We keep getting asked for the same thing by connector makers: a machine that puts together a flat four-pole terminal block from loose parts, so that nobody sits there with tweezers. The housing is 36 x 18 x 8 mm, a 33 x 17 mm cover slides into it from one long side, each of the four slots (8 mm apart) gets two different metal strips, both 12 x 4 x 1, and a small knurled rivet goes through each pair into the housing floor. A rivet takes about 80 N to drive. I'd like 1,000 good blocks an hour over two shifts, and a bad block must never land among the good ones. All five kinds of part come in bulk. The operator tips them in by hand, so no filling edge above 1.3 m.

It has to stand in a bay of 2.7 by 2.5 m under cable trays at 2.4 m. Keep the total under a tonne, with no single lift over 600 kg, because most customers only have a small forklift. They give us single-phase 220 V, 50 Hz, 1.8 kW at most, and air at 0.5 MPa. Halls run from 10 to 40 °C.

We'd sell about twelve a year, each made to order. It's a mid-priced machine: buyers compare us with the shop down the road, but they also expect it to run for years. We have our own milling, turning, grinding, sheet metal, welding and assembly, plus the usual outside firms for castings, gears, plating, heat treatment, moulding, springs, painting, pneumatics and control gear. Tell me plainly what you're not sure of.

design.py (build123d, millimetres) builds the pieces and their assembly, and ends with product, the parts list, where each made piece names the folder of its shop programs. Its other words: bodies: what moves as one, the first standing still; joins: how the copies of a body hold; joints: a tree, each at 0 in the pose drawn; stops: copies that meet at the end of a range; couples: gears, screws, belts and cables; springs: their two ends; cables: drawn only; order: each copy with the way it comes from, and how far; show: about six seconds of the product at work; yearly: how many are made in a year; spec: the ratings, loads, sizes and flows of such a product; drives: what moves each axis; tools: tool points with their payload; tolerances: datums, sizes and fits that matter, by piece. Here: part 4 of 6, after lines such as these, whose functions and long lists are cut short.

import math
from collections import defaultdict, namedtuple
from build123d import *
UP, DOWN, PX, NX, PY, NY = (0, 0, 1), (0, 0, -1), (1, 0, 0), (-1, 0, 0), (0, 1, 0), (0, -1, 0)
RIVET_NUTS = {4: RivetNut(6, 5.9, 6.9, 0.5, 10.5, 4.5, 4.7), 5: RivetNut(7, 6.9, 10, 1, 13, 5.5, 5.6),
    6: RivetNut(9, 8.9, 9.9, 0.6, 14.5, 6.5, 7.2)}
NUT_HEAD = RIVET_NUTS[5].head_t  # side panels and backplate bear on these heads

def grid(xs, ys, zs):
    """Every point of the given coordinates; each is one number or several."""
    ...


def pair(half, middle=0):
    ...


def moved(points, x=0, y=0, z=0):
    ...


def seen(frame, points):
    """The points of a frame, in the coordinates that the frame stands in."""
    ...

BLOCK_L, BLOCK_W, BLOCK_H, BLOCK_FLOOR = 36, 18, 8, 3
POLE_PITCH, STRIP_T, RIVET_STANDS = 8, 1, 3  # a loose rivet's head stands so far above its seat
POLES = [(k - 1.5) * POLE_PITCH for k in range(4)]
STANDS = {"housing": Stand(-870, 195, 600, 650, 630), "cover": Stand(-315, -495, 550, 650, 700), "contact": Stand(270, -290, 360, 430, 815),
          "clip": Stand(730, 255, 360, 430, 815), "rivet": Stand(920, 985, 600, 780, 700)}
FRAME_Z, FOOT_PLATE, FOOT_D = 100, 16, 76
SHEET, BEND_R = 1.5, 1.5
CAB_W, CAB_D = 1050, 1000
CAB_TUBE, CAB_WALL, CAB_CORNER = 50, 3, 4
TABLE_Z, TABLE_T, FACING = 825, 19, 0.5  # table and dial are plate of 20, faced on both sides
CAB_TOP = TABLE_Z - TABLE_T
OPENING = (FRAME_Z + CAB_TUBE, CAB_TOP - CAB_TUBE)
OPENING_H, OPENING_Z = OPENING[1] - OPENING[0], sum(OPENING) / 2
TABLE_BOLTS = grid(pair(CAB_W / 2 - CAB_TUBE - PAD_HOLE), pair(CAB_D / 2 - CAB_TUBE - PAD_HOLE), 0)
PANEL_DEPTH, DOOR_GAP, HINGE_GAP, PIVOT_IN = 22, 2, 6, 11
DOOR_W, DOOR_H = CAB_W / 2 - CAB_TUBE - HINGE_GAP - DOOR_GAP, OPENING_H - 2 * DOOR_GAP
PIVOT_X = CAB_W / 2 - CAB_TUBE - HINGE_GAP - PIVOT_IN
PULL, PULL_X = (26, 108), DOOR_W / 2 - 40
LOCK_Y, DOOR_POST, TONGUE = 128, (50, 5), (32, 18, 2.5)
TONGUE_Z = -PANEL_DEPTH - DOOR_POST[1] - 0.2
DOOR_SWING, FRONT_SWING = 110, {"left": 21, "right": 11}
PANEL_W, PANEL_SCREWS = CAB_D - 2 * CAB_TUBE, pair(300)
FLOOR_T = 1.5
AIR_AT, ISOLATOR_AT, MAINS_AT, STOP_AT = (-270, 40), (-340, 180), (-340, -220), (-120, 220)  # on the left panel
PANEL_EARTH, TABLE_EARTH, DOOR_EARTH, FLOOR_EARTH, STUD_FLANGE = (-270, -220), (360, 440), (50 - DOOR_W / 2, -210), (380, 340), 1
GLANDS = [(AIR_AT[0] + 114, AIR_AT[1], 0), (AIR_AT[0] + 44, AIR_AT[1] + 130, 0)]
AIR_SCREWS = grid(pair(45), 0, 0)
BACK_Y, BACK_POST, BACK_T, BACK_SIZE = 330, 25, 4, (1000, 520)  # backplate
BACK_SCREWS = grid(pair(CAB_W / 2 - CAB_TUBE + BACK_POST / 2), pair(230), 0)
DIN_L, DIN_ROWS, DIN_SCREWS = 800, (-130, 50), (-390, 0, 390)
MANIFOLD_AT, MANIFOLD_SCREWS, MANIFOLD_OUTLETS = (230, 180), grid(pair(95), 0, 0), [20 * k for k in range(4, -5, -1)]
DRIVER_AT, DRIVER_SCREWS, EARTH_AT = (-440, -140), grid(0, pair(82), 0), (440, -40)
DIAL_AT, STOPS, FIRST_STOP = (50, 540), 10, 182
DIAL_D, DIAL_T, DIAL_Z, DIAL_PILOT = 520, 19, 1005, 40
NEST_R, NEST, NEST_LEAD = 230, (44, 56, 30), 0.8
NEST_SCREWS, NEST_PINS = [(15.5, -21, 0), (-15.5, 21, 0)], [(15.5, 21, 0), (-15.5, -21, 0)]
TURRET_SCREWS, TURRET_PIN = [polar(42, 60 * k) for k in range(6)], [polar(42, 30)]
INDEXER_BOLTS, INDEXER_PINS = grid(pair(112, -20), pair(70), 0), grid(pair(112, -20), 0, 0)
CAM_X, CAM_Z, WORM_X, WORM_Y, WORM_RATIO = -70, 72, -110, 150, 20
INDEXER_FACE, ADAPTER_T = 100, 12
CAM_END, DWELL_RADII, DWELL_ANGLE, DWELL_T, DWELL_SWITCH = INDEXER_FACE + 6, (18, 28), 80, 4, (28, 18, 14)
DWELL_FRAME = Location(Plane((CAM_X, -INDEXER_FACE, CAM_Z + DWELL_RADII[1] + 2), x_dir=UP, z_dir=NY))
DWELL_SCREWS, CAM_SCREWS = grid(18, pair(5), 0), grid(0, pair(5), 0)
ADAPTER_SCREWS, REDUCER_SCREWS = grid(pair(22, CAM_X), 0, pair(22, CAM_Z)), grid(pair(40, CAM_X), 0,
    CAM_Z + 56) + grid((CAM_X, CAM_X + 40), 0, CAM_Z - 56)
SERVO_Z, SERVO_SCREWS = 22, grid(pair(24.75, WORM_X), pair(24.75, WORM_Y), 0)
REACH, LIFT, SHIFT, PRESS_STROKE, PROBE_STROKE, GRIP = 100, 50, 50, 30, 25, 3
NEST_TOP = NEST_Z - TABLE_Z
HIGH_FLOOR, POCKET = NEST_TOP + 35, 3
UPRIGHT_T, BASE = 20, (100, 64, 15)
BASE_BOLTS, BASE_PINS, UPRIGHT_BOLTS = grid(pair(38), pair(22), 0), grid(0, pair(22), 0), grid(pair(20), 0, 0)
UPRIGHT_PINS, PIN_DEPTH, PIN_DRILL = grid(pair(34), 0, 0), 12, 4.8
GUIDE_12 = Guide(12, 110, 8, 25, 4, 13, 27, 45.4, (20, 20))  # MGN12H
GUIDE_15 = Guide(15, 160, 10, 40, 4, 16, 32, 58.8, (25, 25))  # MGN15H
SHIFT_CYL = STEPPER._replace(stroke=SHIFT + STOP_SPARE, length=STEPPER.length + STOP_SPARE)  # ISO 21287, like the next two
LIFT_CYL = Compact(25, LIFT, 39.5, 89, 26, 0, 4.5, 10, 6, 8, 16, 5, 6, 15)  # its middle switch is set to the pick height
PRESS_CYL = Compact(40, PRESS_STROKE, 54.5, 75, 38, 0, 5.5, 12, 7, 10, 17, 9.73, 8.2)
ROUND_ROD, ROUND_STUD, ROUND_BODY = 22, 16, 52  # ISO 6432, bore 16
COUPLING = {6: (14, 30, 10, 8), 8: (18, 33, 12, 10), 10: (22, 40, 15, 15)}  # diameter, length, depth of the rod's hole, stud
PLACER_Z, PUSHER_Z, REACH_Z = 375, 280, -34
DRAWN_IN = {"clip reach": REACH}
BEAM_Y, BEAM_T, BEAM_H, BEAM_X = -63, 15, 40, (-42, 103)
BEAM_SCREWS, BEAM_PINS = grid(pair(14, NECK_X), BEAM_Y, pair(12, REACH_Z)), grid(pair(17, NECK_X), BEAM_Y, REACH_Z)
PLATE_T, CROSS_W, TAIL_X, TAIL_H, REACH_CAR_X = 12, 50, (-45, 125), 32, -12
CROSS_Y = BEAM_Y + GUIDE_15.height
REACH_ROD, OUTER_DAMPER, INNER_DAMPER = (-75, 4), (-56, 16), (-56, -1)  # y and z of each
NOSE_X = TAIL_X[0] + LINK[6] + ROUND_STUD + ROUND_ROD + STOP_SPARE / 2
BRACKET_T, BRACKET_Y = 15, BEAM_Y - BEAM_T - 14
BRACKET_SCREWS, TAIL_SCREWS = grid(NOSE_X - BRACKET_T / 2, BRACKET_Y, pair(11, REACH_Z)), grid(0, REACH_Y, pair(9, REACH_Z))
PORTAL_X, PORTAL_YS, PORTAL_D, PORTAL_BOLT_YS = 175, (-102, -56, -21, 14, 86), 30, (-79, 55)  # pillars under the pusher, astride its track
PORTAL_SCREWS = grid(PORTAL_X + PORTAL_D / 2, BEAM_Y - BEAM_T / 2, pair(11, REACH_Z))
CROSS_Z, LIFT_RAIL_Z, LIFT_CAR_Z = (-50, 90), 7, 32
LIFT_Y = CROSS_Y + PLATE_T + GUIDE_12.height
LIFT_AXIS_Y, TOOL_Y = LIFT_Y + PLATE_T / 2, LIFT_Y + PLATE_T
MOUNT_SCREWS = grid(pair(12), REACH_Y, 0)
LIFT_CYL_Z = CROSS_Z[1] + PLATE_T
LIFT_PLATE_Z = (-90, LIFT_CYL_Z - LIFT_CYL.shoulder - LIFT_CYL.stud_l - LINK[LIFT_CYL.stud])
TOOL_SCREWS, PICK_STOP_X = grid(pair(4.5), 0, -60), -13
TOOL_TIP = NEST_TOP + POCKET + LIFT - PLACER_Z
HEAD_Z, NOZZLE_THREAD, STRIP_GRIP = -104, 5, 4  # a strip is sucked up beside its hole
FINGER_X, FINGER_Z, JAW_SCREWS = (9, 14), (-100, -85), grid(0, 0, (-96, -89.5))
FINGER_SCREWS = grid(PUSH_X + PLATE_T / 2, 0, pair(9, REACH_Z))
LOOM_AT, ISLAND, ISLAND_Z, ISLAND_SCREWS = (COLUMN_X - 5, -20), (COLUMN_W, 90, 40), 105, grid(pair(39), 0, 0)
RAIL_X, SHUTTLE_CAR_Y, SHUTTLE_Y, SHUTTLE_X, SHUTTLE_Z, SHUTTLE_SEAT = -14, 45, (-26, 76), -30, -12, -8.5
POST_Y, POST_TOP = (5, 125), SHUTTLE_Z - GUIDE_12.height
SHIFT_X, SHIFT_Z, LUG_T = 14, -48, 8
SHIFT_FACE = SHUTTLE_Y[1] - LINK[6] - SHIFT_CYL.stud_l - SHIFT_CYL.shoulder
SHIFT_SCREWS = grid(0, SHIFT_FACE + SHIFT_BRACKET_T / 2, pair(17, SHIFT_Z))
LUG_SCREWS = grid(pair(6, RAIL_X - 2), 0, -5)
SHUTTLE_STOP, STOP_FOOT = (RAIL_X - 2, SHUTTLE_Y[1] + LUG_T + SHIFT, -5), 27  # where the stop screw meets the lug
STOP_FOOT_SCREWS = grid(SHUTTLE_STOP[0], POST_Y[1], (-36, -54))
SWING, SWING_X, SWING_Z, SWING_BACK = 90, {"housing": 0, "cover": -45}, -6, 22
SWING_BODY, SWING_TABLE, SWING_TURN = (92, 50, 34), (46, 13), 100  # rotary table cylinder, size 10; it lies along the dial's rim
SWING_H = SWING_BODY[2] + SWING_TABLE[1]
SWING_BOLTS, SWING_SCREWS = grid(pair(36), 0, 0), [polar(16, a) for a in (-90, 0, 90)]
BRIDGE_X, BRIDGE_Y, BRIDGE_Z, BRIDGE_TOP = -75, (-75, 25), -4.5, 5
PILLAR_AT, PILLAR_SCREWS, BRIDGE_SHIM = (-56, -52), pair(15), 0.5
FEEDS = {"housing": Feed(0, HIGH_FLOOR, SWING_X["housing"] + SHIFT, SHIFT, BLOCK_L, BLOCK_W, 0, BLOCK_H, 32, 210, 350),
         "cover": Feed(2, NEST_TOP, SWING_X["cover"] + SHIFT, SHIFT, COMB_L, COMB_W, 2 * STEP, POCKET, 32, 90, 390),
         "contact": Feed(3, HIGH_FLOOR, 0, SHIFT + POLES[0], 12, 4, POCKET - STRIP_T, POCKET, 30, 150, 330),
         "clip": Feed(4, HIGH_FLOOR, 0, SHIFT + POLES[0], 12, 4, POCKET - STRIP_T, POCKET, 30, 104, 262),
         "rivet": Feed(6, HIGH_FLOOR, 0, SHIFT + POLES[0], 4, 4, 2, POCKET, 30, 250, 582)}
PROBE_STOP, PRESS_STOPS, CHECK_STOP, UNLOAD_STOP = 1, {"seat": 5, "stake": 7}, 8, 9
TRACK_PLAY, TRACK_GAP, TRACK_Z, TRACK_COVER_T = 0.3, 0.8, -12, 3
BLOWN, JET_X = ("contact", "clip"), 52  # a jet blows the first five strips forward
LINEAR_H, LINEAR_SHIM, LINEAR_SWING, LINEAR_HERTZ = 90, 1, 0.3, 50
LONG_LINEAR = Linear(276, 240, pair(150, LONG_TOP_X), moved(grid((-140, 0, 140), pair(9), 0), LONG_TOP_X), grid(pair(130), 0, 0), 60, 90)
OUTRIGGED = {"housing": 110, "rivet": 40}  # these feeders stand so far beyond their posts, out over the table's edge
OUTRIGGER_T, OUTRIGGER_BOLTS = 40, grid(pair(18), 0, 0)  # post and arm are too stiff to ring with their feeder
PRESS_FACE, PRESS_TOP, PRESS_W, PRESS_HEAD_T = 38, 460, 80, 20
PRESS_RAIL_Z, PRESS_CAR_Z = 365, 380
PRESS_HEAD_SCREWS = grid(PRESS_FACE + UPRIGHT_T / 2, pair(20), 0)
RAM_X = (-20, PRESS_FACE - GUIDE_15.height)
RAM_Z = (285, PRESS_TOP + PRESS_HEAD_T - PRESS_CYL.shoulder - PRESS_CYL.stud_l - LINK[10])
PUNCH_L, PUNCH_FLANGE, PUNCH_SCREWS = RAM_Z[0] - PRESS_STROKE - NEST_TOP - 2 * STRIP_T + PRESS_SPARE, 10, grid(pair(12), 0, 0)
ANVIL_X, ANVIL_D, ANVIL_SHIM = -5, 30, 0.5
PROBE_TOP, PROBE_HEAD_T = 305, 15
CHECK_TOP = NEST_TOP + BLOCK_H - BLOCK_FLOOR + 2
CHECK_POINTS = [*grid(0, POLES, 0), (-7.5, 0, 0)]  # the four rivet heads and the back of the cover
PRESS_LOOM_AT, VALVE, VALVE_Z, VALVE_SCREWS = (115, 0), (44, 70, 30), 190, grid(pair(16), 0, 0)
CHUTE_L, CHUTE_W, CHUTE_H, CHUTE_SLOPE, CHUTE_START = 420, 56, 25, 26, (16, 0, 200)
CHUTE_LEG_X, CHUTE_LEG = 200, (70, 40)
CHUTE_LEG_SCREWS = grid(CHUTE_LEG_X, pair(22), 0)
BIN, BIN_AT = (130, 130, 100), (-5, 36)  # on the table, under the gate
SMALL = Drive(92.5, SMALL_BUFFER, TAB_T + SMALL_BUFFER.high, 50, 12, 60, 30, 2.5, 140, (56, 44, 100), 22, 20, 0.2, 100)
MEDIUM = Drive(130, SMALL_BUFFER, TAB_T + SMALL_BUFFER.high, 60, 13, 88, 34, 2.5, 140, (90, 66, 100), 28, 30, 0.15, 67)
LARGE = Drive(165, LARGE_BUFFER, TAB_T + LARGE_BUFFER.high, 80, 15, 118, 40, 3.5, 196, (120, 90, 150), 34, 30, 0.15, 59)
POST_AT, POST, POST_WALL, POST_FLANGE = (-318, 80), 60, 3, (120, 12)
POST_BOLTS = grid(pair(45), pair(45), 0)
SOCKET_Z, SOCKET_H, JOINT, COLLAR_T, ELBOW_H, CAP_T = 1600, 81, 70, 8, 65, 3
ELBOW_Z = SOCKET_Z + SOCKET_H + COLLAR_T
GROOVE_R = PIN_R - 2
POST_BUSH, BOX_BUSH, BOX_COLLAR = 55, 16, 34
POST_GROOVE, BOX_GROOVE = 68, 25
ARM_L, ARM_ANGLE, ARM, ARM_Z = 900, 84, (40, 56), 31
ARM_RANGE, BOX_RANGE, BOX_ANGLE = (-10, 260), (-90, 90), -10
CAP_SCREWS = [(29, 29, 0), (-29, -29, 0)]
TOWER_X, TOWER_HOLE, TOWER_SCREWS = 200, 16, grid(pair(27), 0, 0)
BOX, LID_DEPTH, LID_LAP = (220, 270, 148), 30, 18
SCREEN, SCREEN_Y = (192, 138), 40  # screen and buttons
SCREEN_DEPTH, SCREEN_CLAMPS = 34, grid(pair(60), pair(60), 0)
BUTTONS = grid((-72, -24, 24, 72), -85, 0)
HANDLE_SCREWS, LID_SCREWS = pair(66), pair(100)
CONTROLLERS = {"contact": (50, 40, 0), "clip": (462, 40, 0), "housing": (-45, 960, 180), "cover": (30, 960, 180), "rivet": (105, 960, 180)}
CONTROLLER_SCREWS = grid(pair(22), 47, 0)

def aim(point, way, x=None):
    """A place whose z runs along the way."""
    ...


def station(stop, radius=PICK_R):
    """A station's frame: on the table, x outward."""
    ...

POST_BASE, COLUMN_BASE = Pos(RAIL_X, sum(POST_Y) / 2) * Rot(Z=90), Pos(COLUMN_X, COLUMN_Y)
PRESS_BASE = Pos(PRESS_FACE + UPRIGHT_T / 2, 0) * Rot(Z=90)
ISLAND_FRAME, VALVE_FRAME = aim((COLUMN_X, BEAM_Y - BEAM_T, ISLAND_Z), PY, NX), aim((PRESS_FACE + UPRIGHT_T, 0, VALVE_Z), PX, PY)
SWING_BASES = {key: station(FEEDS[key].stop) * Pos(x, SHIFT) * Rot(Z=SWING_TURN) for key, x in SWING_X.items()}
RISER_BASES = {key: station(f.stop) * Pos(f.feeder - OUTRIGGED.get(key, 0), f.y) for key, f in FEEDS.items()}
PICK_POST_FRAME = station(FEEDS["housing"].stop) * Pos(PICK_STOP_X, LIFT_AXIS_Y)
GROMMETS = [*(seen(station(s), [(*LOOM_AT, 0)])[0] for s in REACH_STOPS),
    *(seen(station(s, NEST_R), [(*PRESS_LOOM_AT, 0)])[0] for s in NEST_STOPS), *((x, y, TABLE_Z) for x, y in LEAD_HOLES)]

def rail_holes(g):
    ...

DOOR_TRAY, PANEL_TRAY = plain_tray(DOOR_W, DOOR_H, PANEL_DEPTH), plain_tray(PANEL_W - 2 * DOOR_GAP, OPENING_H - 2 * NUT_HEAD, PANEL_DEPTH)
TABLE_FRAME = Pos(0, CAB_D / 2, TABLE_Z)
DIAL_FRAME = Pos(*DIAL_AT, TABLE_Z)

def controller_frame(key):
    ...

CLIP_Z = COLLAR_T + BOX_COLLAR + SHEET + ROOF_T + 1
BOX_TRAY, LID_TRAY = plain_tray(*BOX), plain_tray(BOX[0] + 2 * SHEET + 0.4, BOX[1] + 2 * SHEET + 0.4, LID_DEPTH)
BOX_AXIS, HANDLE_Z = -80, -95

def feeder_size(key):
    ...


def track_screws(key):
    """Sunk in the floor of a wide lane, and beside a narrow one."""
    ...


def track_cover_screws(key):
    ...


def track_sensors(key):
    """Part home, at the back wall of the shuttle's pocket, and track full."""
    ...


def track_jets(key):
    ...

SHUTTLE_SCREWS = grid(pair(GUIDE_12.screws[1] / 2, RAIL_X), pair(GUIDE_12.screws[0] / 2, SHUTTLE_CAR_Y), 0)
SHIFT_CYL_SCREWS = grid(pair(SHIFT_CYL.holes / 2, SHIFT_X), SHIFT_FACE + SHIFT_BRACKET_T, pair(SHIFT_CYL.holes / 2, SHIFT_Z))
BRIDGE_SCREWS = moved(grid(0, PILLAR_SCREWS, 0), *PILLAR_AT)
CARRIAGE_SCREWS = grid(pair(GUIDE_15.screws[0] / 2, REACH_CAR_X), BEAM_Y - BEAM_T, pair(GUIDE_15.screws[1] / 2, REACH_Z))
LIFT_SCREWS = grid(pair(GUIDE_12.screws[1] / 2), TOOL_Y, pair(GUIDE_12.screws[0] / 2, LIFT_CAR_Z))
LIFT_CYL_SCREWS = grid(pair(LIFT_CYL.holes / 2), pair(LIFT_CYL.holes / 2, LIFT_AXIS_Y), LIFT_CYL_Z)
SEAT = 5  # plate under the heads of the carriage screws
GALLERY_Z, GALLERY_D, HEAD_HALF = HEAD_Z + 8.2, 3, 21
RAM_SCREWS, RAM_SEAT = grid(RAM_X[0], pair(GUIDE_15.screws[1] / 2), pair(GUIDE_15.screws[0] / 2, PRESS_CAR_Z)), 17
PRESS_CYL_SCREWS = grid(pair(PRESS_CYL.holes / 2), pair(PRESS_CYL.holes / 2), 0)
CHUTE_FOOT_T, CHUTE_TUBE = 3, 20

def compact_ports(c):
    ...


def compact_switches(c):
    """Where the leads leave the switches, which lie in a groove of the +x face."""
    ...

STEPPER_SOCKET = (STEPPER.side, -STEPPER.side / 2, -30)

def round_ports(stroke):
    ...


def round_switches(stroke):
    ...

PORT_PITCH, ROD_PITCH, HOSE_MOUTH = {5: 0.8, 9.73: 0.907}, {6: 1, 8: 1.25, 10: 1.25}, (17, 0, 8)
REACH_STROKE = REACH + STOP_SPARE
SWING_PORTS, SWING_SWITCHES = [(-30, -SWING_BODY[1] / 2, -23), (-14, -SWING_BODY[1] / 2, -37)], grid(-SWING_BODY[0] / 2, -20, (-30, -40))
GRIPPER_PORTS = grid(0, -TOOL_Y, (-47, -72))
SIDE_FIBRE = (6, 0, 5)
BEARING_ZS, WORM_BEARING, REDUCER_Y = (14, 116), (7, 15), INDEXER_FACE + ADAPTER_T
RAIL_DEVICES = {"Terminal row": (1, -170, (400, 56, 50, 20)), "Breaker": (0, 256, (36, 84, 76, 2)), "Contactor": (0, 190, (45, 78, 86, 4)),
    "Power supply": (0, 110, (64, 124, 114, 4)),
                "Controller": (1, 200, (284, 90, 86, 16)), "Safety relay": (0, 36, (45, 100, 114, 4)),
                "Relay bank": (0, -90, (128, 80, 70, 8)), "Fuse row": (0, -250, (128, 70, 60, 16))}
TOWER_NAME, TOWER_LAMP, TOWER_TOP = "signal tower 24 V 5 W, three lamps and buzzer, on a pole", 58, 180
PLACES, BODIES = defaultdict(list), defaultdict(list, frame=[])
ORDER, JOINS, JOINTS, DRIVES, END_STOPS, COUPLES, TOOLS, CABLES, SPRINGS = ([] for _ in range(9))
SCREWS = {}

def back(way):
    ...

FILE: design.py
class Bench:
    """A group that is put together in one frame."""

    def __init__(self, frame=Pos(), body="frame", steps=None):
        self.frame, self.body, self.steps = frame, body, [] if steps is None else steps

    def at(self, frame=Pos(), body=None):
        """The same group, seen from another frame or going on another body."""
        return Bench(self.frame * frame, body or self.body, self.steps)

    def point(self, p):
        return [round(v, 4) for v in seen(self.frame, [p])[0]]

    def way(self, v):
        return [round(a - b, 6) for a, b in zip(*seen(self.frame, [v, (0, 0, 0)]))]

    def copy(self, piece, place=Pos(), body=None):
        PLACES[piece].append(self.frame * place)
        BODIES[body or self.body].append(f"{piece}-{len(PLACES[piece])}")
        return BODIES[body or self.body][-1]

    def step(self, names, way, travel):
        self.steps.append({"put": list(names), "from": self.way(way), "travel": travel})
        return names

    def then(self, moves):
        """The way out of the last copies goes on by these moves."""
        last = self.steps[-1]
        way, travel = last.pop("from"), last.pop("travel")
        last["path"] = [[v * travel for v in way], *moves]

    def through_top(self, inward):
        """The last copies came down into the open cabinet, and then across to their place."""
        self.then([[v * 120 for v in self.way(inward)], [0, 0, TABLE_Z]])

    def put(self, piece, place=Pos(), way=UP, travel=80):
        return self.step([self.copy(piece, place)], way, travel)[0]

    def several(self, piece, places, way=UP, travel=80):
        return self.step([self.copy(piece, place) for place in places], way, travel)

    def unit(self, parts, place=Pos(), way=UP, travel=80):
        """The parts of one bought unit: {piece: body}."""
        return self.step([self.copy(piece, place, body) for piece, body in parts.items()], way, travel)

    def drive_in(self, piece, points, way, travel):
        return self.several(piece, [aim(p, back(way)) for p in points], back(way), travel)

    def screws(self, m, length, points, way):
        """Cap screws whose heads bear at the points."""
        SCREWS[f"Screw M{m}x{length}"] = (m, length)
        return self.drive_in(f"Screw M{m}x{length}", points, way, length + 30)

    def rivet_nuts(self, m, points, way, tubes):
        """Each is crimped in its tube; way is that of its screw."""
        for nut, one in zip(self.drive_in(f"Rivet nut M{m}", points, way, 20), tubes):
            join("crimp", nut, one)

    def take(self, name, group, way=UP, travel=700):
        ORDER.append({"group": name, "steps": group.steps})
        self.step(["@" + name], way, travel)

    def joint(self, name, kind, on, moves, at, axis, limits=None, **more):
        JOINTS.append({"name": name, "type": kind, "on": on, "moves": moves, "at": self.point(at), "axis": self.way(axis),
            **({"range": list(limits)} if limits else {}), **more})

    def via(self, p, way, body=None):
        """A point of a cable."""
        return [body or self.body, self.point(p), self.way(tuple(Vector(way).normalized()))]


def join(kind, firsts, seconds):
    """Joins each of the first copies to each of the second."""
    firsts, seconds = ([v] if isinstance(v, str) else v for v in (firsts, seconds))
    JOINS.extend([a, b, kind] for a in firsts for b in seconds)


def air_drive(joint, cylinder, bore, speed):
    """Rated at 0.5 MPa, peak at 0.6 MPa."""
    area = math.pi * bore**2 / 4
    DRIVES.append({"joint": joint, "by": cylinder, "rated": round(area * 0.5), "peak": round(area * 0.6), "speed": speed})


def lying(middle, x, y, length):
    """The place of a tube from its middle and the ways of its x and y."""
    z = Vector(x).cross(Vector(y))
    return aim(Vector(middle) - z * (length / 2), z, x)


PLACERS = ("housing", "contact", "clip", "rivet")
CORNERS = [(-1, -1), (1, -1), (1, 1), (-1, 1)]
shop, trestles = Bench(), Bench()  # the table is fitted out on trestles
MOUTHS, SWITCHES = {}, {}  # by joint: where its hoses and the leads of its switches start
UPRIGHTS = {}
EARTHS = {}  # by door, panel or corner of the floor: where its earth wire starts


def stand_on_feet(bench, points):
    bench.several("Foot nut", [Pos(x, y, FRAME_Z - 8) for x, y in points], DOWN, 30)
    for x, y in points:
        bench.unit({"Levelling foot": None, "Foot pad": None}, Pos(x, y, 0), DOWN, 60)


def earth_stud(b, place, host):
    """Welded on and left bare, with its lug and nut; gives the end of the lug's wire."""
    s = b.at(place)
    join("weld", s.put("Earth stud", Pos(), UP, 20), host)
    s.put("Earth lug", Pos(0, 0, STUD_FLANGE), UP, 20)
    s.put("Earth nut", Pos(0, 0, STUD_FLANGE + 1), UP, 20)
    return s.via((0, -17, STUD_FLANGE + 2.5), NY)


def build_cabinet():
    b = Bench(Pos(0, CAB_D / 2, 0))
    x, y = CAB_W / 2 - CAB_TUBE / 2, CAB_D / 2 - CAB_TUBE / 2
    legs = b.several("Cabinet leg", [Pos(i * x, j * y, FRAME_Z + FOOT_PLATE) for i, j in CORNERS], UP, 50)
    for leg, plate in zip(legs, b.several("Cabinet foot plate", [Pos(i * x, j * y, FRAME_Z) for i, j in CORNERS], DOWN, 30)):
        join("weld", leg, plate)
    rails = []
    for z, inward in ((FRAME_Z + CAB_TUBE / 2, UP), (CAB_TOP - CAB_TUBE / 2, DOWN)):
        for k, out in enumerate((NY, PX, PY, NX)):
            piece, length = ("Panel rail", PANEL_W) if k % 2 else ("Door rail", CAB_W - 2 * CAB_TUBE)
            rails.append(b.put(piece, lying((out[0] * x, out[1] * y, z), out, inward, length), out, 80))
            join("weld", rails[-1], [legs[k], legs[(k + 1) % 4]])
    face = BACK_Y - BACK_T - NUT_HEAD - CAB_D / 2
    for side, k in ((1, 1), (-1, 3)):
        post = b.put("Backplate post", Pos(side * BACK_SCREWS[-1][0], face - BACK_POST / 2, OPENING[0]), (side, 0, 0), 80)
        join("weld", post, [rails[k], rails[k + 4]])
        b.rivet_nuts(5, [(side * BACK_SCREWS[-1][0], face, OPENING_Z + z) for _, z, _ in BACK_SCREWS[:2]], NY, [post] * 2)
    floor = b.put("Cabinet floor", Pos(0, 0, FRAME_Z + 20), DOWN, 80)
    join("weld", floor, rails[:4])
    for side, k in ((-1, 0), (1, 2)):
        place = Pos(0, side * (CAB_D / 2 - PANEL_DEPTH - DOOR_POST[1] / 2), OPENING[0])
        join("weld", b.put("Door post", place, (0, side, 0), 80), [rails[k], rails[k + 4]])
    for i, j in CORNERS:
        EARTHS[i, j] = earth_stud(b, Pos(i * FLOOR_EARTH[0], j * FLOOR_EARTH[1], FRAME_Z + 20 + FLOOR_T) * Rot(Z=90 + 90 * j), floor)
    for k, (i, j) in enumerate(CORNERS):
        join("weld", b.put("Table pad", Pos(i * (x - CAB_TUBE / 2), j * (y - CAB_TUBE / 2), CAB_TOP) * Rot(Z=90 * k), UP, 40),
            [rails[4 + k], rails[4 + (k - 1) % 4]])
    for k, rail in enumerate(rails):
        out, z, way = (NY, PX, PY, NX)[k % 4], OPENING[k // 4], (DOWN, UP)[k // 4]
        points = grid(out[0] * (CAB_W / 2 - PIVOT_IN), PANEL_SCREWS, z) if k % 2 else grid(pair(PIVOT_X),
            out[1] * (CAB_D / 2 - PIVOT_IN), z)
        b.rivet_nuts(5 if k % 2 else 6, points, way, [rail] * 2)
    stand_on_feet(b, [(i * x, j * y) for i, j in CORNERS])
    shop.take("cabinet", b, UP, 50)


BACK_FRAME = aim((0, BACK_Y, OPENING_Z), PY, NX)
LEFT_FRAME, RIGHT_FRAME = aim((-CAB_W / 2, CAB_D / 2, OPENING_Z), NX, NY), aim((CAB_W / 2, CAB_D / 2, OPENING_Z), PX, PY)


def build_backplate():
    b = shop.at(BACK_FRAME)
    b.put("Backplate", Pos(), PX, 1100)
    b.screws(5, 20, BACK_SCREWS, DOWN)
    rails = b.several("DIN rail", [Pos(0, y, 0) for y in DIN_ROWS], UP, 20)
    b.through_top(UP)
    b.screws(4, 6, grid(DIN_SCREWS, DIN_ROWS, 1), DOWN)
    for piece, (row, x, (wide, *_)) in RAIL_DEVICES.items():
        for k in range(3 if piece == "Breaker" else 1):
            join("snap", b.put(piece, Pos(x + k * (wide + 1), DIN_ROWS[row], 0), UP, 40), rails[row])
            b.through_top(UP)
    b.put("Air manifold", Pos(*MANIFOLD_AT, 0), UP, 750)
    b.screws(4, 35, moved(MANIFOLD_SCREWS, *MANIFOLD_AT, 30), DOWN)
    b.put("Earth lug", Pos(*EARTH_AT, 0), UP, 750)
    b.screws(4, 6, [(*EARTH_AT, 1)], DOWN)
    b.put("Servo driver", Pos(*DRIVER_AT, 0), UP, 750)
    b.screws(4, 8, moved(DRIVER_SCREWS, *DRIVER_AT, 4), DOWN)


TABLE_LUG, PANEL_LUG = aim((*TABLE_EARTH, CAB_TOP), DOWN, NX), aim((*PANEL_EARTH, -SHEET), DOWN, PY)


def start_table():
    table = trestles.put("Table", TABLE_FRAME)
    join("press", trestles.several("Table grommet", [Pos(p) for p in GROMMETS], UP, 30), table)
    join("press", trestles.put("Table grommet", aim((*POST_AT, CAB_TOP), DOWN), DOWN, 30), table)
    trestles.put("Earth lug", TABLE_LUG, DOWN, 30)
    trestles.at(TABLE_LUG).screws(4, 8, [(0, 0, 1)], DOWN)


def fit_table():
    shop.take("table", trestles, UP, 200)
    shop.at(TABLE_FRAME).drive_in("Table screw", TABLE_BOLTS, DOWN, 50)
    for key in CONTROLLERS:
        b = shop.at(controller_frame(key))
        b.unit({"Feeder controller": None, "Feeder switch": None, "Feeder knob": None}, Pos(), UP, 80)
        b.screws(4, 10, moved(CONTROLLER_SCREWS, z=2), DOWN)


def indexer():
    b = trestles.at(DIAL_FRAME)
    cam = aim((CAM_X, 0, CAM_Z), PY, PX)
    parts = [b.copy("Indexer housing"), *(b.copy("Turret bearing", Pos(0, 0, z)) for z in BEARING_ZS), b.copy("Turret", body="dial"),
        b.copy("Index cam", cam, "cam shaft")]
    b.step(parts, UP, 300)
    join("press", [b.put("Base dowel", Pos(INDEXER_PINS[0]) * Pos(0, 0, -14), UP, 50),
        b.put("Indexer dowel", Pos(INDEXER_PINS[1]) * Pos(0, 0, 14) * Rot(X=180), UP, 50)], parts[0])
    b.screws(10, 30, moved(INDEXER_BOLTS, z=14), DOWN)
    shaft_end = b.at(aim((CAM_X, -CAM_END, CAM_Z), NY, UP), "cam shaft")
    shaft_end.put("Dwell cam", Pos(), UP, 30)
    shaft_end.screws(4, 10, moved(CAM_SCREWS, z=DWELL_T), DOWN)
    b.at(DWELL_FRAME).put("Dwell switch", Pos(), UP, 30)
    b.at(DWELL_FRAME).screws(3, 20, moved(DWELL_SCREWS, z=DWELL_SWITCH[2]), DOWN)
    b.put("Reducer adapter", Pos(0, INDEXER_FACE, 0), PY, 120)
    b.screws(6, 16, moved(ADAPTER_SCREWS, y=REDUCER_Y - 6.5), NY)
    servo = Pos(WORM_X, WORM_Y, SERVO_Z)
    b.step([b.copy("Reducer case"), b.copy("Worm wheel", cam, "cam shaft"), b.copy("Worm", servo, "rotor")], PY, 120)
    b.screws(6, 18, moved(REDUCER_SCREWS, y=REDUCER_Y + 8), NY)
    motor = b.unit({"Servo motor": None, "Servo rotor": "rotor"}, servo, DOWN, 80)
    b.screws(5, 16, moved(SERVO_SCREWS, z=SERVO_Z - 8), UP)
    for stop in PRESS_STOPS.values():
        s = trestles.at(station(stop, NEST_R + ANVIL_X))
        s.put("Anvil shim", Pos(), UP, 20)
        s.put("Anvil", Pos(0, 0, ANVIL_SHIM), UP, 60)
        s.screws(8, 35, [(0, 0, -TABLE_T)], UP)
    b.joint("dial", "hinge", "frame", "dial", (0, 0, CAM_Z), UP)
    b.joint("cam shaft", "hinge", "frame", "cam shaft", (CAM_X, 0, CAM_Z), PY)
    b.joint("rotor", "hinge", "frame", "rotor", (WORM_X, WORM_Y, SERVO_Z), UP)
    # The cam moves the dial in three quarters of its turn and holds it in the rest; its mean ratio stands here
    COUPLES.append({"follows": "cam shaft", "drive": "dial", "ratio": STOPS, "between": ["Index cam-1", "Turret-1"], "unit": True})
    COUPLES.append({"follows": "rotor", "drive": "cam shaft", "ratio": WORM_RATIO, "between": ["Worm-1", "Worm wheel-1"], "unit": True})
    # 1.27 N m (3.8 peak) x 20 x 4.3, the cam's least ratio, at 70 % in the worm and 80 % in the cam. At 1000 rpm the dial moves for 0.9 s
    # of 1.2 and gives the loose parts 0.1 g at most. That asks 3 N m, so the driver trips at 15 N m, or 65 N at a nest
    DRIVES.append({"joint": "dial", "by": motor, "rated": 60, "peak": 180, "speed": 30})


def dial():
    d = Bench(Pos(*DIAL_AT, DIAL_Z), "dial")
    d.put("Dial")
    places = [Rot(Z=FIRST_STOP + k * 360 / STOPS) * Pos(NEST_R, 0, 0) for k in range(STOPS)]
    nests = d.several("Nest", places, UP, 60)
    pins = d.several("Nest dowel", [Pos(p) for place in places for p in seen(place, moved(NEST_PINS, z=-11))], DOWN, 50)
    for k, nest in enumerate(nests):
        join("press", pins[2 * k:2 * k + 2], nest)
    d.screws(5, 25, [p for place in places for p in seen(place, moved(NEST_SCREWS, z=NEST[2] - 15))], DOWN)
    b = trestles.at(d.frame, "dial")
    join("press", b.put("Turret dowel", aim(moved(TURRET_PIN, z=-DIAL_T - 11)[0], UP, TURRET_PIN[0]), UP, 40), "Turret-1")
    b.take("dial", d, UP, 400)
    b.screws(8, 30, TURRET_SCREWS, DOWN)
    for housing, nest in zip(b.several("Block housing", [place * Pos(0, 0, NEST[2] - BLOCK_FLOOR) for place in places[1:]], UP, 30),
            nests[1:]):
        join("rests", housing, nest)


def on_base(name, frame, base, piece, pinned=True, table=trestles):
    """Screws an upright to its base and the base to the table."""
    b = Bench(frame)
    UPRIGHTS[name] = b.put(piece)
    plate = b.put("Upright base", base, DOWN, 30)
    if pinned:
        join("press", b.at(base).several("Upright dowel", [Pos(p) for p in moved(UPRIGHT_PINS, z=BASE[2] - 10)], DOWN, 40), plate)
    b.at(base).screws(8, 25, moved(UPRIGHT_BOLTS, z=9), UP)
    table.take(name, b, UP, 500)
    s = table.at(frame * base)
    if pinned:
        join("press", s.several("Base dowel", [Pos(p) for p in moved(BASE_PINS, z=BASE[2] - 28)], UP, 50), plate)
    s.screws(8, 30, moved(BASE_BOLTS, z=BASE[2]), DOWN)


def guide(b, size, middle, along, normal, car_at, body):
    """Screws a rail down and slides its carriage on from the end that it runs along."""
    g, r = {"Small": GUIDE_12, "Large": GUIDE_15}[size], b.at(aim(middle, normal, along))
    r.put(f"{size} rail", Pos(), UP, 30)
    r.screws(3, {"Small": 10, "Large": 12}[size], grid(rail_holes(g), 0, g.rail_h - 4.5), DOWN)
    r.at(body=body).put(f"{size} carriage", Pos(car_at, 0, 0), PX, g.length + g.carriage)


def ports(b, name, piece, points, way, hoses, switches=(), lead=PX):
    """Screws fittings, of one kind or a kind each, into ports that face the way; their hoses leave along hoses, the leads of the
    switches along lead."""
    places = [aim(p, way, hose) for p, hose in zip(points, hoses)]
    kinds = [piece] * len(places) if isinstance(piece, str) else piece
    b.step([b.copy(kind, place) for kind, place in zip(kinds, places)], way, 12)
    MOUTHS[name], SWITCHES[name] = [b.at(place).via(HOSE_MOUTH, PX) for place in places], [b.via(p, lead) for p in switches]

def valves(frame, piece, size, screws):
    b = trestles.at(frame)
    b.put(piece, Pos(), UP, 30)
    b.screws(4, size[2] + 10, moved(screws, z=size[2]), DOWN)


def nest_column(stop):
    piece = {PROBE_STOP: "Probe column", CHECK_STOP: "Check column"}.get(stop, "Press column")
    on_base(f"column {stop}", station(stop, NEST_R), PRESS_BASE, piece)
    valves(station(stop, NEST_R) * VALVE_FRAME, "Fibre amplifiers" if stop == CHECK_STOP else "Single valve", VALVE, VALVE_SCREWS)


def reach_column(stop):
    on_base(f"column {stop}", station(stop), COLUMN_BASE, "Pusher column" if stop == FEEDS["cover"].stop else "Placer column")
    valves(station(stop) * ISLAND_FRAME, "Valve island", ISLAND, ISLAND_SCREWS)


def couple(b, m, place, way, travel):
    """A floating coupling, and the nut that locks the rod in it."""
    piece, nut = {6: ("Small coupling", "Rod nut"), 8: ("Lift coupling", "Lift rod nut"), 10: ("Large coupling", "Press rod nut")}[m]
    b.put(piece, place, way, travel)
    b.put(nut, place * Pos(0, 0, COUPLING[m][1]), way, 20)


def swing_escapement(key):
    f, name = FEEDS[key], key + " shuttle"
    on_base(name + " post", SWING_BASES[key], Pos(), "High swing post" if f.floor == HIGH_FLOOR else "Low swing post")
    b = trestles.at(SWING_BASES[key] * Pos(0, 0, f.floor + SWING_Z))
    m = trestles.at(station(f.stop) * Pos(SWING_X[key], SHIFT, f.floor), name)
    cylinder = b.step([b.copy("Swing cylinder"), m.copy("Swing table", Pos(0, 0, SWING_Z))], UP, 80)
    b.screws(5, 45, moved(SWING_BOLTS, z=-SWING_TABLE[1]), DOWN)
    ports(b, name, "Throttle", SWING_PORTS, NY, (NX, NX), SWING_SWITCHES, NX)
    join("press", m.put(name.capitalize(), Pos(), UP, 40), m.put("Upright dowel", Pos(0, 0, POCKET - 20.5), UP, 40))
    m.screws(4, 12, moved(SWING_SCREWS, z=POCKET - 4.5), DOWN)
    if key == "housing":
        post = trestles.at(PICK_POST_FRAME)
        post.put("Pick post", Pos(), NY, 40)
        post.screws(8, 35, [(0, 0, -TABLE_T)], UP)
    b.joint(name, "hinge", "frame", name, (0, 0, -SWING_H / 2), UP, (0, SWING))
    # Throttled to 0.6 s for the swing, it gives the part in its pocket about 0.1 g
    DRIVES.append({"joint": name, "by": cylinder, "rated": 0.89, "peak": 1.07, "speed": 150})


def escapement(name, frame, shuttle, stepped=False):
    on_base(name + " post", frame, POST_BASE, "High shuttle post")
    b = trestles.at(frame * Pos(0, 0, HIGH_FLOOR))
    m = b.at(body=name)
    guide(b, "Small", (RAIL_X, SHUTTLE_CAR_Y + SHIFT / 2, POST_TOP), PY, UP, -SHIFT / 2, name)
    group = Bench(b.frame)
    group.put("Shuttle bracket")
    place = aim((SHIFT_X, SHIFT_FACE, SHIFT_Z), PY, DOWN)
    kind = "Stepper" if stepped else "Shuttle"
    cylinder = group.unit({f"{kind} cylinder": None, f"{kind} rod": name}, place, NY, 40)
    group.screws(4, 16, SHIFT_CYL_SCREWS, NY)
    group.at(body=name).put("Rod nut", aim((SHIFT_X, SHUTTLE_Y[1] - COUPLING[6][1], SHIFT_Z), NY), PY, 20)
    group.at(body=name).put("Small coupling", aim((SHIFT_X, SHUTTLE_Y[1], SHIFT_Z), NY), PY, 50)
    b.take(name + " cylinder", group, PX, 40)
    b.screws(4, 30, moved(SHIFT_SCREWS, RAIL_X - UPRIGHT_T / 2), PX)
    m.put(shuttle, Pos(), UP, 60)
    m.screws(3, 6, moved(SHUTTLE_SCREWS, z=SHUTTLE_SEAT), DOWN)
    lug = m.put("Shuttle lug", Pos(0, SHUTTLE_Y[1], 0), PY, 20)
    m.screws(4, 14, moved(LUG_SCREWS, y=SHUTTLE_Y[1] + LUG_T), NY)
    b.joint(name, "slide", "frame", name, (RAIL_X, SHUTTLE_CAR_Y, POST_TOP), PY, (0, SHIFT))
    if stepped:
        MOUTHS[name], SWITCHES[name] = [], [b.at(place).via(STEPPER_SOCKET, NY)]
        DRIVES.append({"joint": name, "by": cylinder, "rated": 40, "peak": 60, "speed": 200})
    else:
        ports(b.at(place), name, "Throttle", compact_ports(SHIFT_CYL), NY, (PX, PX), compact_switches(SHIFT_CYL))
        air_drive(name, cylinder, SHIFT_CYL.bore, 330)
        x, y, z = SHUTTLE_STOP
        b.put("Shuttle stop", Pos(), PY, 20)
        b.screws(4, 35, moved(STOP_FOOT_SCREWS, y=STOP_FOOT), NY)
        b.put("Stop nut", aim((x, POST_Y[1] + STOP_FOOT, z), PY), PY, 10)
        END_STOPS.append({"joint": name, "at": SHIFT, "between": [lug, *b.screws(4, 25, [(x, y + 25, z)], NY)]})


def reach_axis(name, stop, z, beam_piece, slide):
    b, drawn = Bench(station(stop) * Pos(0, 0, z)), DRAWN_IN.get(name, 0)
    m = b.at(Pos(-drawn, 0, 0), name)
    b.put(beam_piece)
    bar = Bench(m.frame, name)
    bar.put(slide)
    if slide == "Pusher slide":
        bar.put("Pusher finger", Pos(), PY, 30)
        bar.screws(4, 16, moved(FINGER_SCREWS, y=CROSS_Y + 5), PY)
    guide(bar, "Large", (REACH_CAR_X + REACH / 2, CROSS_Y, REACH_Z), PX, NY, drawn - REACH / 2, "frame")
    b.take(name + " slide", bar, PY, 60)
    b.screws(3, 8, moved(CARRIAGE_SCREWS, y=BEAM_T - SEAT), PY)
    bracket = Bench(b.frame)
    bracket.put("Reach bracket")
    outer_stop = bracket.put("Shock absorber", aim((TAIL_X[0], *OUTER_DAMPER), PX), NX, 40)
    inner_stop = bracket.put("Shock absorber", aim((TAIL_X[1] - REACH, *INNER_DAMPER), NX), NX, 40)
    bracket.several("Damper nut", [aim((NOSE_X - BRACKET_T, *at), NX, PY) for at in (OUTER_DAMPER, INNER_DAMPER)], NX, 70)
    b.take(name + " bracket", bracket, NY, 60)
    b.screws(5, 25, BRACKET_SCREWS, PY)
    end = Bench(m.frame, name)
    lug = end.put("Drive lug")
    couple(end, 6, aim((TAIL_X[0], *REACH_ROD), PX), PX, 40)
    b.take(name + " lug", end, NX, 80)
    m.screws(5, 25, moved(TAIL_SCREWS, TAIL_X[0] - PLATE_T), PX)
    dog = m.put("Stop block", Pos(), PX, 150)
    m.screws(5, 25, moved(TAIL_SCREWS, TAIL_X[1] + PLATE_T), NX)
    place = aim((NOSE_X, *REACH_ROD), NX, NY)
    cylinder = b.step([b.copy("Reach cylinder", place), m.copy("Reach rod", place)], PX, 130 + drawn)
    ports(b.at(place), name, "Throttle", round_ports(REACH_STROKE), PY, (DOWN, UP), moved(round_switches(REACH_STROKE), -2.5, 3), PY)
    b.joint(name, "slide", "frame", name, (REACH_CAR_X, BEAM_Y, REACH_Z), NX, (-drawn, REACH - drawn))
    END_STOPS.extend([{"joint": name, "at": -drawn, "between": [lug, outer_stop]},
        {"joint": name, "at": REACH - drawn, "between": [dog, inner_stop]}])
    air_drive(name, cylinder, 16, 400)
    return b


def hang_beam(name, b, post):
    shop.take(name, b, UP, 300)
    s = shop.at(b.frame)
    join("press", s.several("Upright dowel", [aim(p, NY) for p in moved(BEAM_PINS, y=10 - BEAM_T)], NY, 40), post)
    s.screws(6, 25, moved(BEAM_SCREWS, y=7 - BEAM_T - UPRIGHT_T), PY)


def portal():
    b = Bench(station(FEEDS["cover"].stop))
    b.put("Portal foot")
    b.several("Portal pillar", [Pos(PORTAL_X, y, BASE[2]) for y in PORTAL_YS], UP, 30)
    b.screws(8, 25, grid(PORTAL_X, PORTAL_YS, 9), UP)
    trestles.take("portal", b, UP, 500)
    trestles.at(b.frame).screws(8, 30, grid(PORTAL_X, PORTAL_BOLT_YS, BASE[2]), DOWN)


def pusher():
    b = reach_axis("pusher", FEEDS["cover"].stop, PUSHER_Z, "Pusher beam", "Pusher slide")
    s = shop.at(b.frame)
    s.put("Cross head", Pos(), UP, 80)
    s.screws(8, 45, grid(PORTAL_X, PORTAL_YS, REACH_Z + BEAM_H / 2 - 9), DOWN)
    hang_beam("pusher", b, "Pusher column-1")
    s.screws(6, 35, moved(PORTAL_SCREWS, -7), NX)


PICKS = {"housing": LIFT - HIGH_FLOOR + NEST_TOP - POCKET,
    "contact": LIFT - HIGH_FLOOR + NEST_TOP}  # lift at which the stop screw meets the pick post or the shuttle
PICKS.update(clip=PICKS["contact"], rivet=PICKS["contact"] + RIVET_STANDS, unload=PICKS["housing"])
HEADS = {"contact": ("Vacuum head", "Nozzle", STRIP_GRIP, 0), "clip": ("Vacuum head", "Nozzle", STRIP_GRIP, 0),
    "rivet": ("Rivet head", "Rivet nozzle", 0, RIVET_STANDS)}


def placer(name, stop):
    reach, lift, gripper = name + " reach", name + " lift", name not in HEADS
    head, nozzle_piece, x, short = HEADS.get(name, (None, None, 0, 0))
    group, drawn = reach_axis(reach, stop, PLACER_Z, "Beam", "Cross slide"), DRAWN_IN.get(reach, 0)
    b = group.at(Pos(-drawn, 0, 0))
    c, m = b.at(body=reach), b.at(body=lift)
    guide(c, "Small", (0, CROSS_Y + PLATE_T, LIFT_RAIL_Z), UP, PY, LIFT_CAR_Z - LIFT_RAIL_Z, lift)
    m.put("Lift slide", Pos(), PY, 40)
    m.screws(3, 8, moved(LIFT_SCREWS, y=SEAT - PLATE_T), NY)
    couple(m, LIFT_CYL.stud, Pos(0, LIFT_AXIS_Y, LIFT_PLATE_Z[1]), UP, 50)
    c.put("Lift mount", Pos(), UP, 40)
    c.screws(5, 16, moved(MOUNT_SCREWS, z=LIFT_CYL_Z - 6), DOWN)
    place = aim((0, LIFT_AXIS_Y, LIFT_CYL_Z), DOWN, PX)
    cylinder = c.unit({"Lift cylinder": None, "Lift rod": lift}, place, UP, 40)
    c.screws(4, 100, moved(LIFT_CYL_SCREWS, z=LIFT_CYL.length), DOWN)
    ports(c.at(place), lift, "Throttle", compact_ports(LIFT_CYL), NY, (PX, PX), compact_switches(LIFT_CYL))
    m.put("Stop nut", Pos(PICK_STOP_X, LIFT_AXIS_Y, LIFT_PLATE_Z[0] - 2.2), DOWN, 40)
    m.screws(4, 30, [(PICK_STOP_X, LIFT_AXIS_Y, HIGH_FLOOR + POCKET + PICKS[name] - PLACER_Z + 4)], UP)
    if gripper:
        sides = {name + " outer finger": Pos(), name + " inner finger": Rot(Z=180)}
        tool = m.copy("Gripper")
        fingers = [m.copy("Gripper finger", side, body) for body, side in sides.items()]
        m.step([tool, *fingers], PY, 50)
        for (body, side), finger in zip(sides.items(), fingers):
            f = b.at(side, body)
            f.put("Jaw", Pos(), PX, 30)
            f.screws(3, 10, moved(JAW_SCREWS, FINGER_X[1] + 5), NX)
            f.joint(body, "slide", lift, body, (FINGER_X[0], 0, FINGER_Z[1]), NX, (0, GRIP))
            DRIVES.append({"joint": body, "by": [tool, finger], "rated": 34, "peak": 41, "speed": 60})
    else:
        tool = m.put(head, Pos(), PY, 50)
        m.several(nozzle_piece, [Pos(x, y, HEAD_Z) for y in POLES], DOWN, 30)
    m.screws(4, 30, moved(TOOL_SCREWS, y=-TOOL_Y), NY)
    if gripper:
        ports(m, name + " tool", "Push-in elbow", GRIPPER_PORTS, PY, (PX, PX), [(16, 4, -60)])
    else:
        ports(m, name + " tool", "Push-in elbow", [(x, HEAD_HALF, GALLERY_Z)], PY, [UP])
    b.joint(lift, "slide", reach, lift, (0, LIFT_Y, LIFT_CAR_Z), DOWN, (0, LIFT), **({} if drawn else {"after": {reach: REACH}}))
    air_drive(lift, cylinder, LIFT_CYL.bore, 300)
    TOOLS.append({"on": tool, "at": b.point((x, 0, TOOL_TIP + short)), "payload_kg": 0.02})
    hang_beam(name, group, UPRIGHTS[f"column {stop}"])


def press(name, stop):
    frame, joint = station(stop, NEST_R), name + " press"
    b = shop.at(frame)
    guide(b, "Large", (PRESS_FACE, 0, PRESS_RAIL_Z), UP, NX, PRESS_CAR_Z - PRESS_RAIL_Z, joint)
    g = Bench(frame, joint)
    g.put("Ram")
    g.put(f"{name.capitalize()} punch", Pos(0, 0, RAM_Z[0]) * Rot(X=180), DOWN, 30)
    g.screws(5, 20, moved(PUNCH_SCREWS, z=RAM_Z[0] - PUNCH_FLANGE), UP)
    couple(g, 10, Pos(0, 0, RAM_Z[1]), UP, 30)
    b.take(joint + " ram", g, UP, 260)
    b.at(body=joint).screws(3, 20, moved(RAM_SCREWS, RAM_X[1] - RAM_X[0] - RAM_SEAT), PX)
    top = PRESS_TOP + PRESS_HEAD_T
    b.put("Press head", Pos(0, 0, PRESS_TOP), UP, 40)
    b.screws(8, 25, moved(PRESS_HEAD_SCREWS, z=top - 9), DOWN)
    place = aim((0, 0, top), DOWN, NY)
    cylinder = b.unit({"Press cylinder": None, "Press rod": joint}, place, UP, 50)
    b.screws(5, 90, moved(PRESS_CYL_SCREWS, z=top + PRESS_CYL.length), DOWN)
    ports(b.at(place), joint, ("Press throttle", "Cap throttle"), compact_ports(PRESS_CYL), NY, (PX, DOWN), compact_switches(PRESS_CYL))
    b.joint(joint, "slide", "frame", joint, (PRESS_FACE, 0, PRESS_CAR_Z), DOWN, (0, PRESS_STROKE))
    air_drive(joint, cylinder, PRESS_CYL.bore, 100)


def probe():
    frame, top = station(PROBE_STOP, NEST_R), PROBE_TOP + PROBE_HEAD_T
    b = Bench(frame)
    b.put("Probe head", Pos(0, 0, PROBE_TOP))
    place = aim((0, 0, top), DOWN, PY)
    cylinder = b.unit({"Probe cylinder": None, "Probe rod": "probe"}, place, UP, 60)
    b.at(body="probe").put("Rod nut", Pos(0, 0, top - ROUND_ROD - 6), DOWN, 30)
    b.at(body="probe").put("Probe tip", Pos(0, 0, top - ROUND_ROD - 6), DOWN, 30)
    ports(b.at(place), "probe", "Throttle", round_ports(PROBE_STROKE), PY, (PX, DOWN), round_switches(PROBE_STROKE))
    shop.take("probe head", b, UP, 200)
    shop.at(frame).screws(8, 30, moved(PRESS_HEAD_SCREWS, z=top), DOWN)
    b.joint("probe", "slide", "frame", "probe", (0, 0, top), DOWN, (0, PROBE_STROKE))
    air_drive("probe", cylinder, 16, 250)


def check():
    b = shop.at(station(CHECK_STOP, NEST_R) * Pos(0, 0, CHECK_TOP))
    b.put("Check plate", Pos(), UP, 40)
    b.screws(5, 12, moved(PRESS_HEAD_SCREWS, z=TRACK_COVER_T), DOWN)
    heads = [aim(p, UP, NY if p[0] else PX) for p in moved(sorted(CHECK_POINTS), z=TRACK_COVER_T)]
    b.several("Check fibre", heads, UP, 20)
    SWITCHES["check"] = [b.at(head).via(SIDE_FIBRE, PX) for head in heads]


def feeder_post(key, table):
    piece = "Outrigger post" if key in OUTRIGGED else "High riser" if FEEDS[key].floor == HIGH_FLOOR else "Low riser"
    on_base(key + " riser", RISER_BASES[key], Pos(), piece, False, table)


def feed_line(key):
    f, name, body = FEEDS[key], key.capitalize(), key + " track"
    b = shop.at(station(f.stop) * Pos(0, f.y, f.floor))
    seat, m = b.at(Pos(f.feeder, 0, TRACK_Z)), b.at(body=body)
    unit = feeder_size(key)
    if unit is LONG_LINEAR:
        feeder, shim, carrier = "Long linear feeder", "Long feeder shim", "Long outrigger"
    else:
        feeder, shim, carrier = "Linear feeder", "Feeder shim", "Outrigger"
    if key in OUTRIGGED:
        arm = seat.at(Pos(0, 0, -LINEAR_H - LINEAR_SHIM))
        arm.put(carrier, Pos(), UP, 200)
        arm.screws(8, 45, moved(OUTRIGGER_BOLTS, -OUTRIGGED[key], 0, -9), DOWN)
    seat.put(shim, Pos(0, 0, -LINEAR_H - LINEAR_SHIM), UP, 150)
    parts = seat.unit({f"{feeder} base": None, feeder: None, f"{feeder} top": body}, Pos(), UP, 150)
    seat.screws(6, 25, moved(unit.bolts, z=12 - LINEAR_H), DOWN)
    if unit is LONG_LINEAR:
        seat.then([[0, 0, LINEAR_H]])
    m.put(f"{name} track", Pos(), UP, 60)
    m.screws(4, 14, moved(track_screws(key), z=-5), DOWN)
    m.put(f"{name} track cover", Pos(), UP, 40)
    m.screws(3, 8, moved(track_cover_screws(key), z=TRACK_COVER_T), DOWN)
    heads = [aim(p, UP, way) for p, way in zip(track_sensors(key), (PX, NX))]
    m.several("Fibre sensor", heads, UP, 20)
    SWITCHES[body] = [m.at(head).via(SIDE_FIBRE, PX) for head in heads]
    if key in BLOWN:
        ports(m, key + " jet", "Track jet", track_jets(key), UP, [NY])
    # The track swings on the feeder's inclined leaves, and rises a little as it goes forward
    seat.joint(body, "slide", "frame", body, (0, 0, -5), PX, pair(LINEAR_SWING))
    DRIVES.append({"joint": body, "by": parts[1:], "rated": unit.rated, "peak": unit.peak,
        "speed": round(LINEAR_SWING * 2 * math.pi * LINEAR_HERTZ)})


def bridge():
    b = trestles.at(station(FEEDS["cover"].stop))
    b.put("Bridge pillar", Pos(*PILLAR_AT, 0), UP, 260)
    b.screws(6, 35, moved(BRIDGE_SCREWS, z=-TABLE_T), UP)
    b.put("Bridge shim", Pos(*PILLAR_AT, NEST_TOP + BRIDGE_Z - BRIDGE_SHIM), UP, 40)
    b.put("Bridge", Pos(0, 0, NEST_TOP), UP, 40)
    b.screws(3, 12, moved(BRIDGE_SCREWS, z=NEST_TOP), DOWN)


def reject_bin():
    """It is drawn out sideways from under the gate."""
    join("rests", trestles.at(station(UNLOAD_STOP)).put("Reject bin", Pos(*BIN_AT, 0) * Rot(X=180), UP, 300), "Table-1")


def good_chute():
    b = Bench(station(UNLOAD_STOP))
    foot = b.put("Chute foot", Pos(CHUTE_LEG_X, 0, 0))
    leg = b.put("Chute leg", Pos(CHUTE_LEG_X, 0, CHUTE_FOOT_T), UP, 30)
    join("weld", leg, [foot, b.put("Good chute", Pos(CHUTE_START) * Rot(Y=CHUTE_SLOPE) * Pos(CHUTE_L / 2, 0, 0) * Rot(X=180), UP, 60)])
    shop.at(b.frame).take("good chute", b, PX, 500)
    shop.at(b.frame).screws(5, 12, moved(CHUTE_LEG_SCREWS, z=CHUTE_FOOT_T), DOWN)


def panel_fitting(b, piece, at, nut="Switch nut"):
    b.put(piece, Pos(at[0], at[1], 0), UP, 60)
    b.put(nut, Pos(at[0], at[1], -SHEET - 5), DOWN, 60)


def close_cabinet():
    left, right = Bench(LEFT_FRAME), Bench(RIGHT_FRAME)
    EARTHS["left panel"] = earth_stud(left, PANEL_LUG, left.put("Left panel"))
    panel_fitting(left, "Isolator", ISOLATOR_AT)
    panel_fitting(left, "Mains inlet", MAINS_AT)
    panel_fitting(left, "Emergency stop", STOP_AT)
    for at in GLANDS:
        panel_fitting(left, "Gland", at, "Gland nut")
    left.put("Air unit", Pos(*AIR_AT, 0), UP, 40)
    left.screws(5, 10, moved(AIR_SCREWS, *AIR_AT, -SHEET), UP)
    EARTHS["right panel"] = earth_stud(right, aim((-PANEL_EARTH[0], PANEL_EARTH[1], -SHEET), DOWN, NX), right.put("Right panel"))
    for name, panel in (("left panel", left), ("right panel", right)):
        b = shop.at(panel.frame)
        b.take(name, panel, UP, 100)
        for side, way in ((-1, NY), (1, PY)):
            b.screws(5, 16, grid(PANEL_SCREWS, side * (PANEL_TRAY.d / 2 - SHEET), -PIVOT_IN), way)
            b.through_top(DOWN)
    for face, frame in (("front", aim((0, 0, OPENING_Z), NY, PX)), ("rear", aim((0, CAB_D, OPENING_Z), PY, NX))):
        b = shop.at(frame)
        for side, hand in ((-1, "left"), (1, "right")):
            body = f"{hand} {face} door"
            b.put("Door washer", aim((side * PIVOT_X, -OPENING_H / 2, -PIVOT_IN), PY), PY, 10)
            b.then([b.way((0, 0, 60))])
            d = b.at(Rot(Z=90 + 90 * side) * Pos(-DOOR_GAP - DOOR_W / 2, 0, 0), body)
            leaf_group, lock = Bench(d.frame, body), Pos(PULL_X, -side * LOCK_Y, 0)
            door_copy = leaf_group.put("Door" if side < 0 else "Right door")
            join("clamp", leaf_group.put("Door pull", Pos(PULL_X, 0, 0), UP, 40), door_copy)
            barrel = leaf_group.unit({"Door lock": None, "Lock core": body + " lock"}, lock, UP, 50)
            leaf_group.put("Lock nut", lock * Pos(0, 0, -SHEET - 5), DOWN, 40)
            EARTHS[body] = earth_stud(leaf_group, aim((DOOR_EARTH[0], -side * DOOR_EARTH[1], -SHEET), DOWN, (side, 0, 0)), door_copy)
            d.take(body, leaf_group, UP, 60)
            k = d.at(lock, body + " lock")
            tongue = k.put("Lock tongue", Pos(), DOWN, 10)
            k.through_top(DOWN)
            k.screws(6, 10, [(0, 0, TONGUE_Z - TONGUE[2])], UP)
            k.through_top(DOWN)
            for end, way in ((-1, NY), (1, PY)):
                b.drive_in("Door pivot", [(side * PIVOT_X, end * (OPENING_H / 2 - RIVET_NUTS[6].head_t), -PIVOT_IN)], way, 30)
                b.through_top((-side, 0, -1))
            # A key locks each door. All four open to DOOR_SWING, but the front ones only once a stand is drawn away,
            # so their range here ends at that stand
            swing = DOOR_SWING if face == "rear" else FRONT_SWING[hand]
            b.joint(body, "hinge", "frame", body, (side * PIVOT_X, 0, -PIVOT_IN), (0, side, 0), (0, swing), after={body + " lock": 90},
                holds_by=[tongue, f"Door post-{1 + (face == 'rear')}"])
            k.joint(body + " lock", "hinge", body, body + " lock", (0, 0, 0), (0, 0, -side), (0, 90), holds_by=barrel)


POST_FRAME = Pos(*POST_AT, 0)
ARM_FRAME = POST_FRAME * Pos(0, 0, ELBOW_Z) * Rot(Z=ARM_ANGLE)
HANGER_FRAME = ARM_FRAME * Pos(ARM_L, 0, -COLLAR_T) * Rot(Z=BOX_ANGLE - ARM_ANGLE)
BOX_FRAME = HANGER_FRAME * aim((0, BOX_AXIS, -BOX_COLLAR - BOX[1] / 2), NY, PX)
LID_FRAME = BOX_FRAME * Pos(0, 0, LID_LAP - BOX[2] - LID_DEPTH) * Rot(Y=180)

def control_arm():
    b = Bench(POST_FRAME)
    top = b.at(Pos(0, 0, SOCKET_Z + SOCKET_H))
    flange = b.put("Post flange", Pos(0, 0, TABLE_Z))
    join("weld", b.put("Post", Pos(0, 0, TABLE_Z + POST_FLANGE[1]), UP, 30), [flange, top.put("Post socket", Pos(), UP, 30)])
    join("press", top.put("Post bush", Pos(), UP, 80), "Post socket-1")
    shop.take("post", b, UP, 100)
    shop.at(POST_FRAME).screws(10, 30, moved(POST_BOLTS, z=TABLE_Z + POST_FLANGE[1]), DOWN)
    a = Bench(ARM_FRAME, "arm")
    ends = [Pos(), Pos(ARM_L, 0, 0) * Rot(Z=180)]
    arm = a.put("Arm", aim((JOINT / 2, 0, ARM_Z), PX, PY))
    elbows = [a.put("Elbow", end, way, 30) for end, way in zip(ends, (NX, PX))]
    join("weld", arm, elbows)
    for end, elbow, piece in zip(ends, elbows, ("Post pin", "Box pin")):
        join("weld", a.put(piece, end, DOWN, 30), elbow)
    for end in ends:
        a.put("Elbow cap", end * Pos(0, 0, ELBOW_H), UP, 20)
        a.at(end).screws(4, 10, moved(CAP_SCREWS, z=ELBOW_H + CAP_T), DOWN)
    t = a.at(Pos(TOWER_X, 0, ARM_Z + ARM[1] / 2))
    t.rivet_nuts(4, TOWER_SCREWS, DOWN, [arm] * 2)
    t.step([t.copy("Tower pole"),
        *(t.copy(f"{colour} lamp", Pos(0, 0, TOWER_TOP + k * TOWER_LAMP)) for k, colour in enumerate(("Green", "Yellow", "Red")))], UP, 60)
    t.screws(4, 14, moved(TOWER_SCREWS, z=4), DOWN)
    shop.take("arm", a, UP, 150)
    friction = shop.at(top.frame).drive_in("Friction screw", [(GROOVE_R + 18, 0, -POST_GROOVE)], NX, 40)
    a.joint("arm", "hinge", "frame", "arm", (0, 0, -COLLAR_T), UP, ARM_RANGE, holds_by=[*friction, "Post pin-1"])
    END_STOPS.extend({"joint": "arm", "at": at, "between": [elbows[0], "Post socket-1"]} for at in ARM_RANGE)
    c = Bench(HANGER_FRAME, "box")
    box = Bench(BOX_FRAME, "box", c.steps)
    join("weld", box.put("Control box"), [box.put("Roof plate", aim((0, BOX[1] / 2 - SHEET, 0), NY, PX), DOWN, 160),
        c.put("Box collar", Pos(), UP, 30)])
    join("press", c.put("Box bush", Pos(), UP, 40), "Box collar-1")
    box.put("Box handle", aim((BOX[0] / 2, 0, HANDLE_Z), PX, PY), PX, 30)
    box.screws(6, 10, grid(BOX[0] / 2 - SHEET, HANDLE_SCREWS, HANDLE_Z), PX)
    shop.take("box", c, DOWN, 80)
    h = shop.at(HANGER_FRAME, "arm")
    h.put("Thrust washer", Pos(0, 0, COLLAR_T - CLIP_Z), DOWN, 30)
    h.put("Circlip", Pos(0, 0, COLLAR_T - CLIP_Z - 1.75), DOWN, 30)
    friction = h.at(body="box").drive_in("Friction screw", [(0, -GROOVE_R - 18, -BOX_GROOVE)], PY, 40)
    h.joint("box", "hinge", "arm", "box", (0, 0, 0), UP, BOX_RANGE, holds_by=[*friction, "Box pin-1"])
    END_STOPS.extend({"joint": "box", "at": at, "between": ["Box collar-1", elbows[1]]} for at in BOX_RANGE)
    front, lid = Bench(LID_FRAME, "box"), shop.at(LID_FRAME, "box")
    front.put("Box lid")
    screen = front.at(Pos(0, SCREEN_Y, 0))
    screen.put("Touch screen", Pos(), UP, 60)
    screen.several("Screen clamp", [Pos(x, y, -SCREEN_DEPTH) * Rot(Z=180 * (y < 0)) for x, y, _ in SCREEN_CLAMPS], DOWN, 50)
    screen.screws(4, 8, moved(SCREEN_CLAMPS, z=-SCREEN_DEPTH - 2), UP)
    for piece, at in zip(("Start button", "Stop button", "Reset button", "Emergency stop"), BUTTONS):
        panel_fitting(front, piece, at)
    lid.take("lid", front, UP, 60)
    for side, way in ((-1, PX), (1, NX)):
        lid.drive_in("Lid screw", grid(side * LID_TRAY.w / 2, LID_SCREWS, LID_LAP / 2 - LID_DEPTH), way, 30)


STAND_PIECES = {"housing": ("Short leg", "Wide rail", "Long side rail", "Housing shelf"),
    "cover": ("Middle leg", "Cover front rail", "Long side rail", "Cover shelf"),
                "contact": ("Tall leg", "Narrow front rail", "Narrow side rail", "Narrow shelf"),
                "clip": ("Tall leg", "Narrow front rail", "Narrow side rail", "Narrow shelf"),
                "rivet": ("Middle leg", "Wide rail", "Rivet side rail", "Rivet shelf")}
SIZE_NAME = {SMALL: "Small", MEDIUM: "Medium", LARGE: "Large"}


def free_side(key):
    """The way from a stand to open floor."""
    s = STANDS[key]
    return (math.copysign(1, s.x), 0, 0) if s.y > 0 else NY
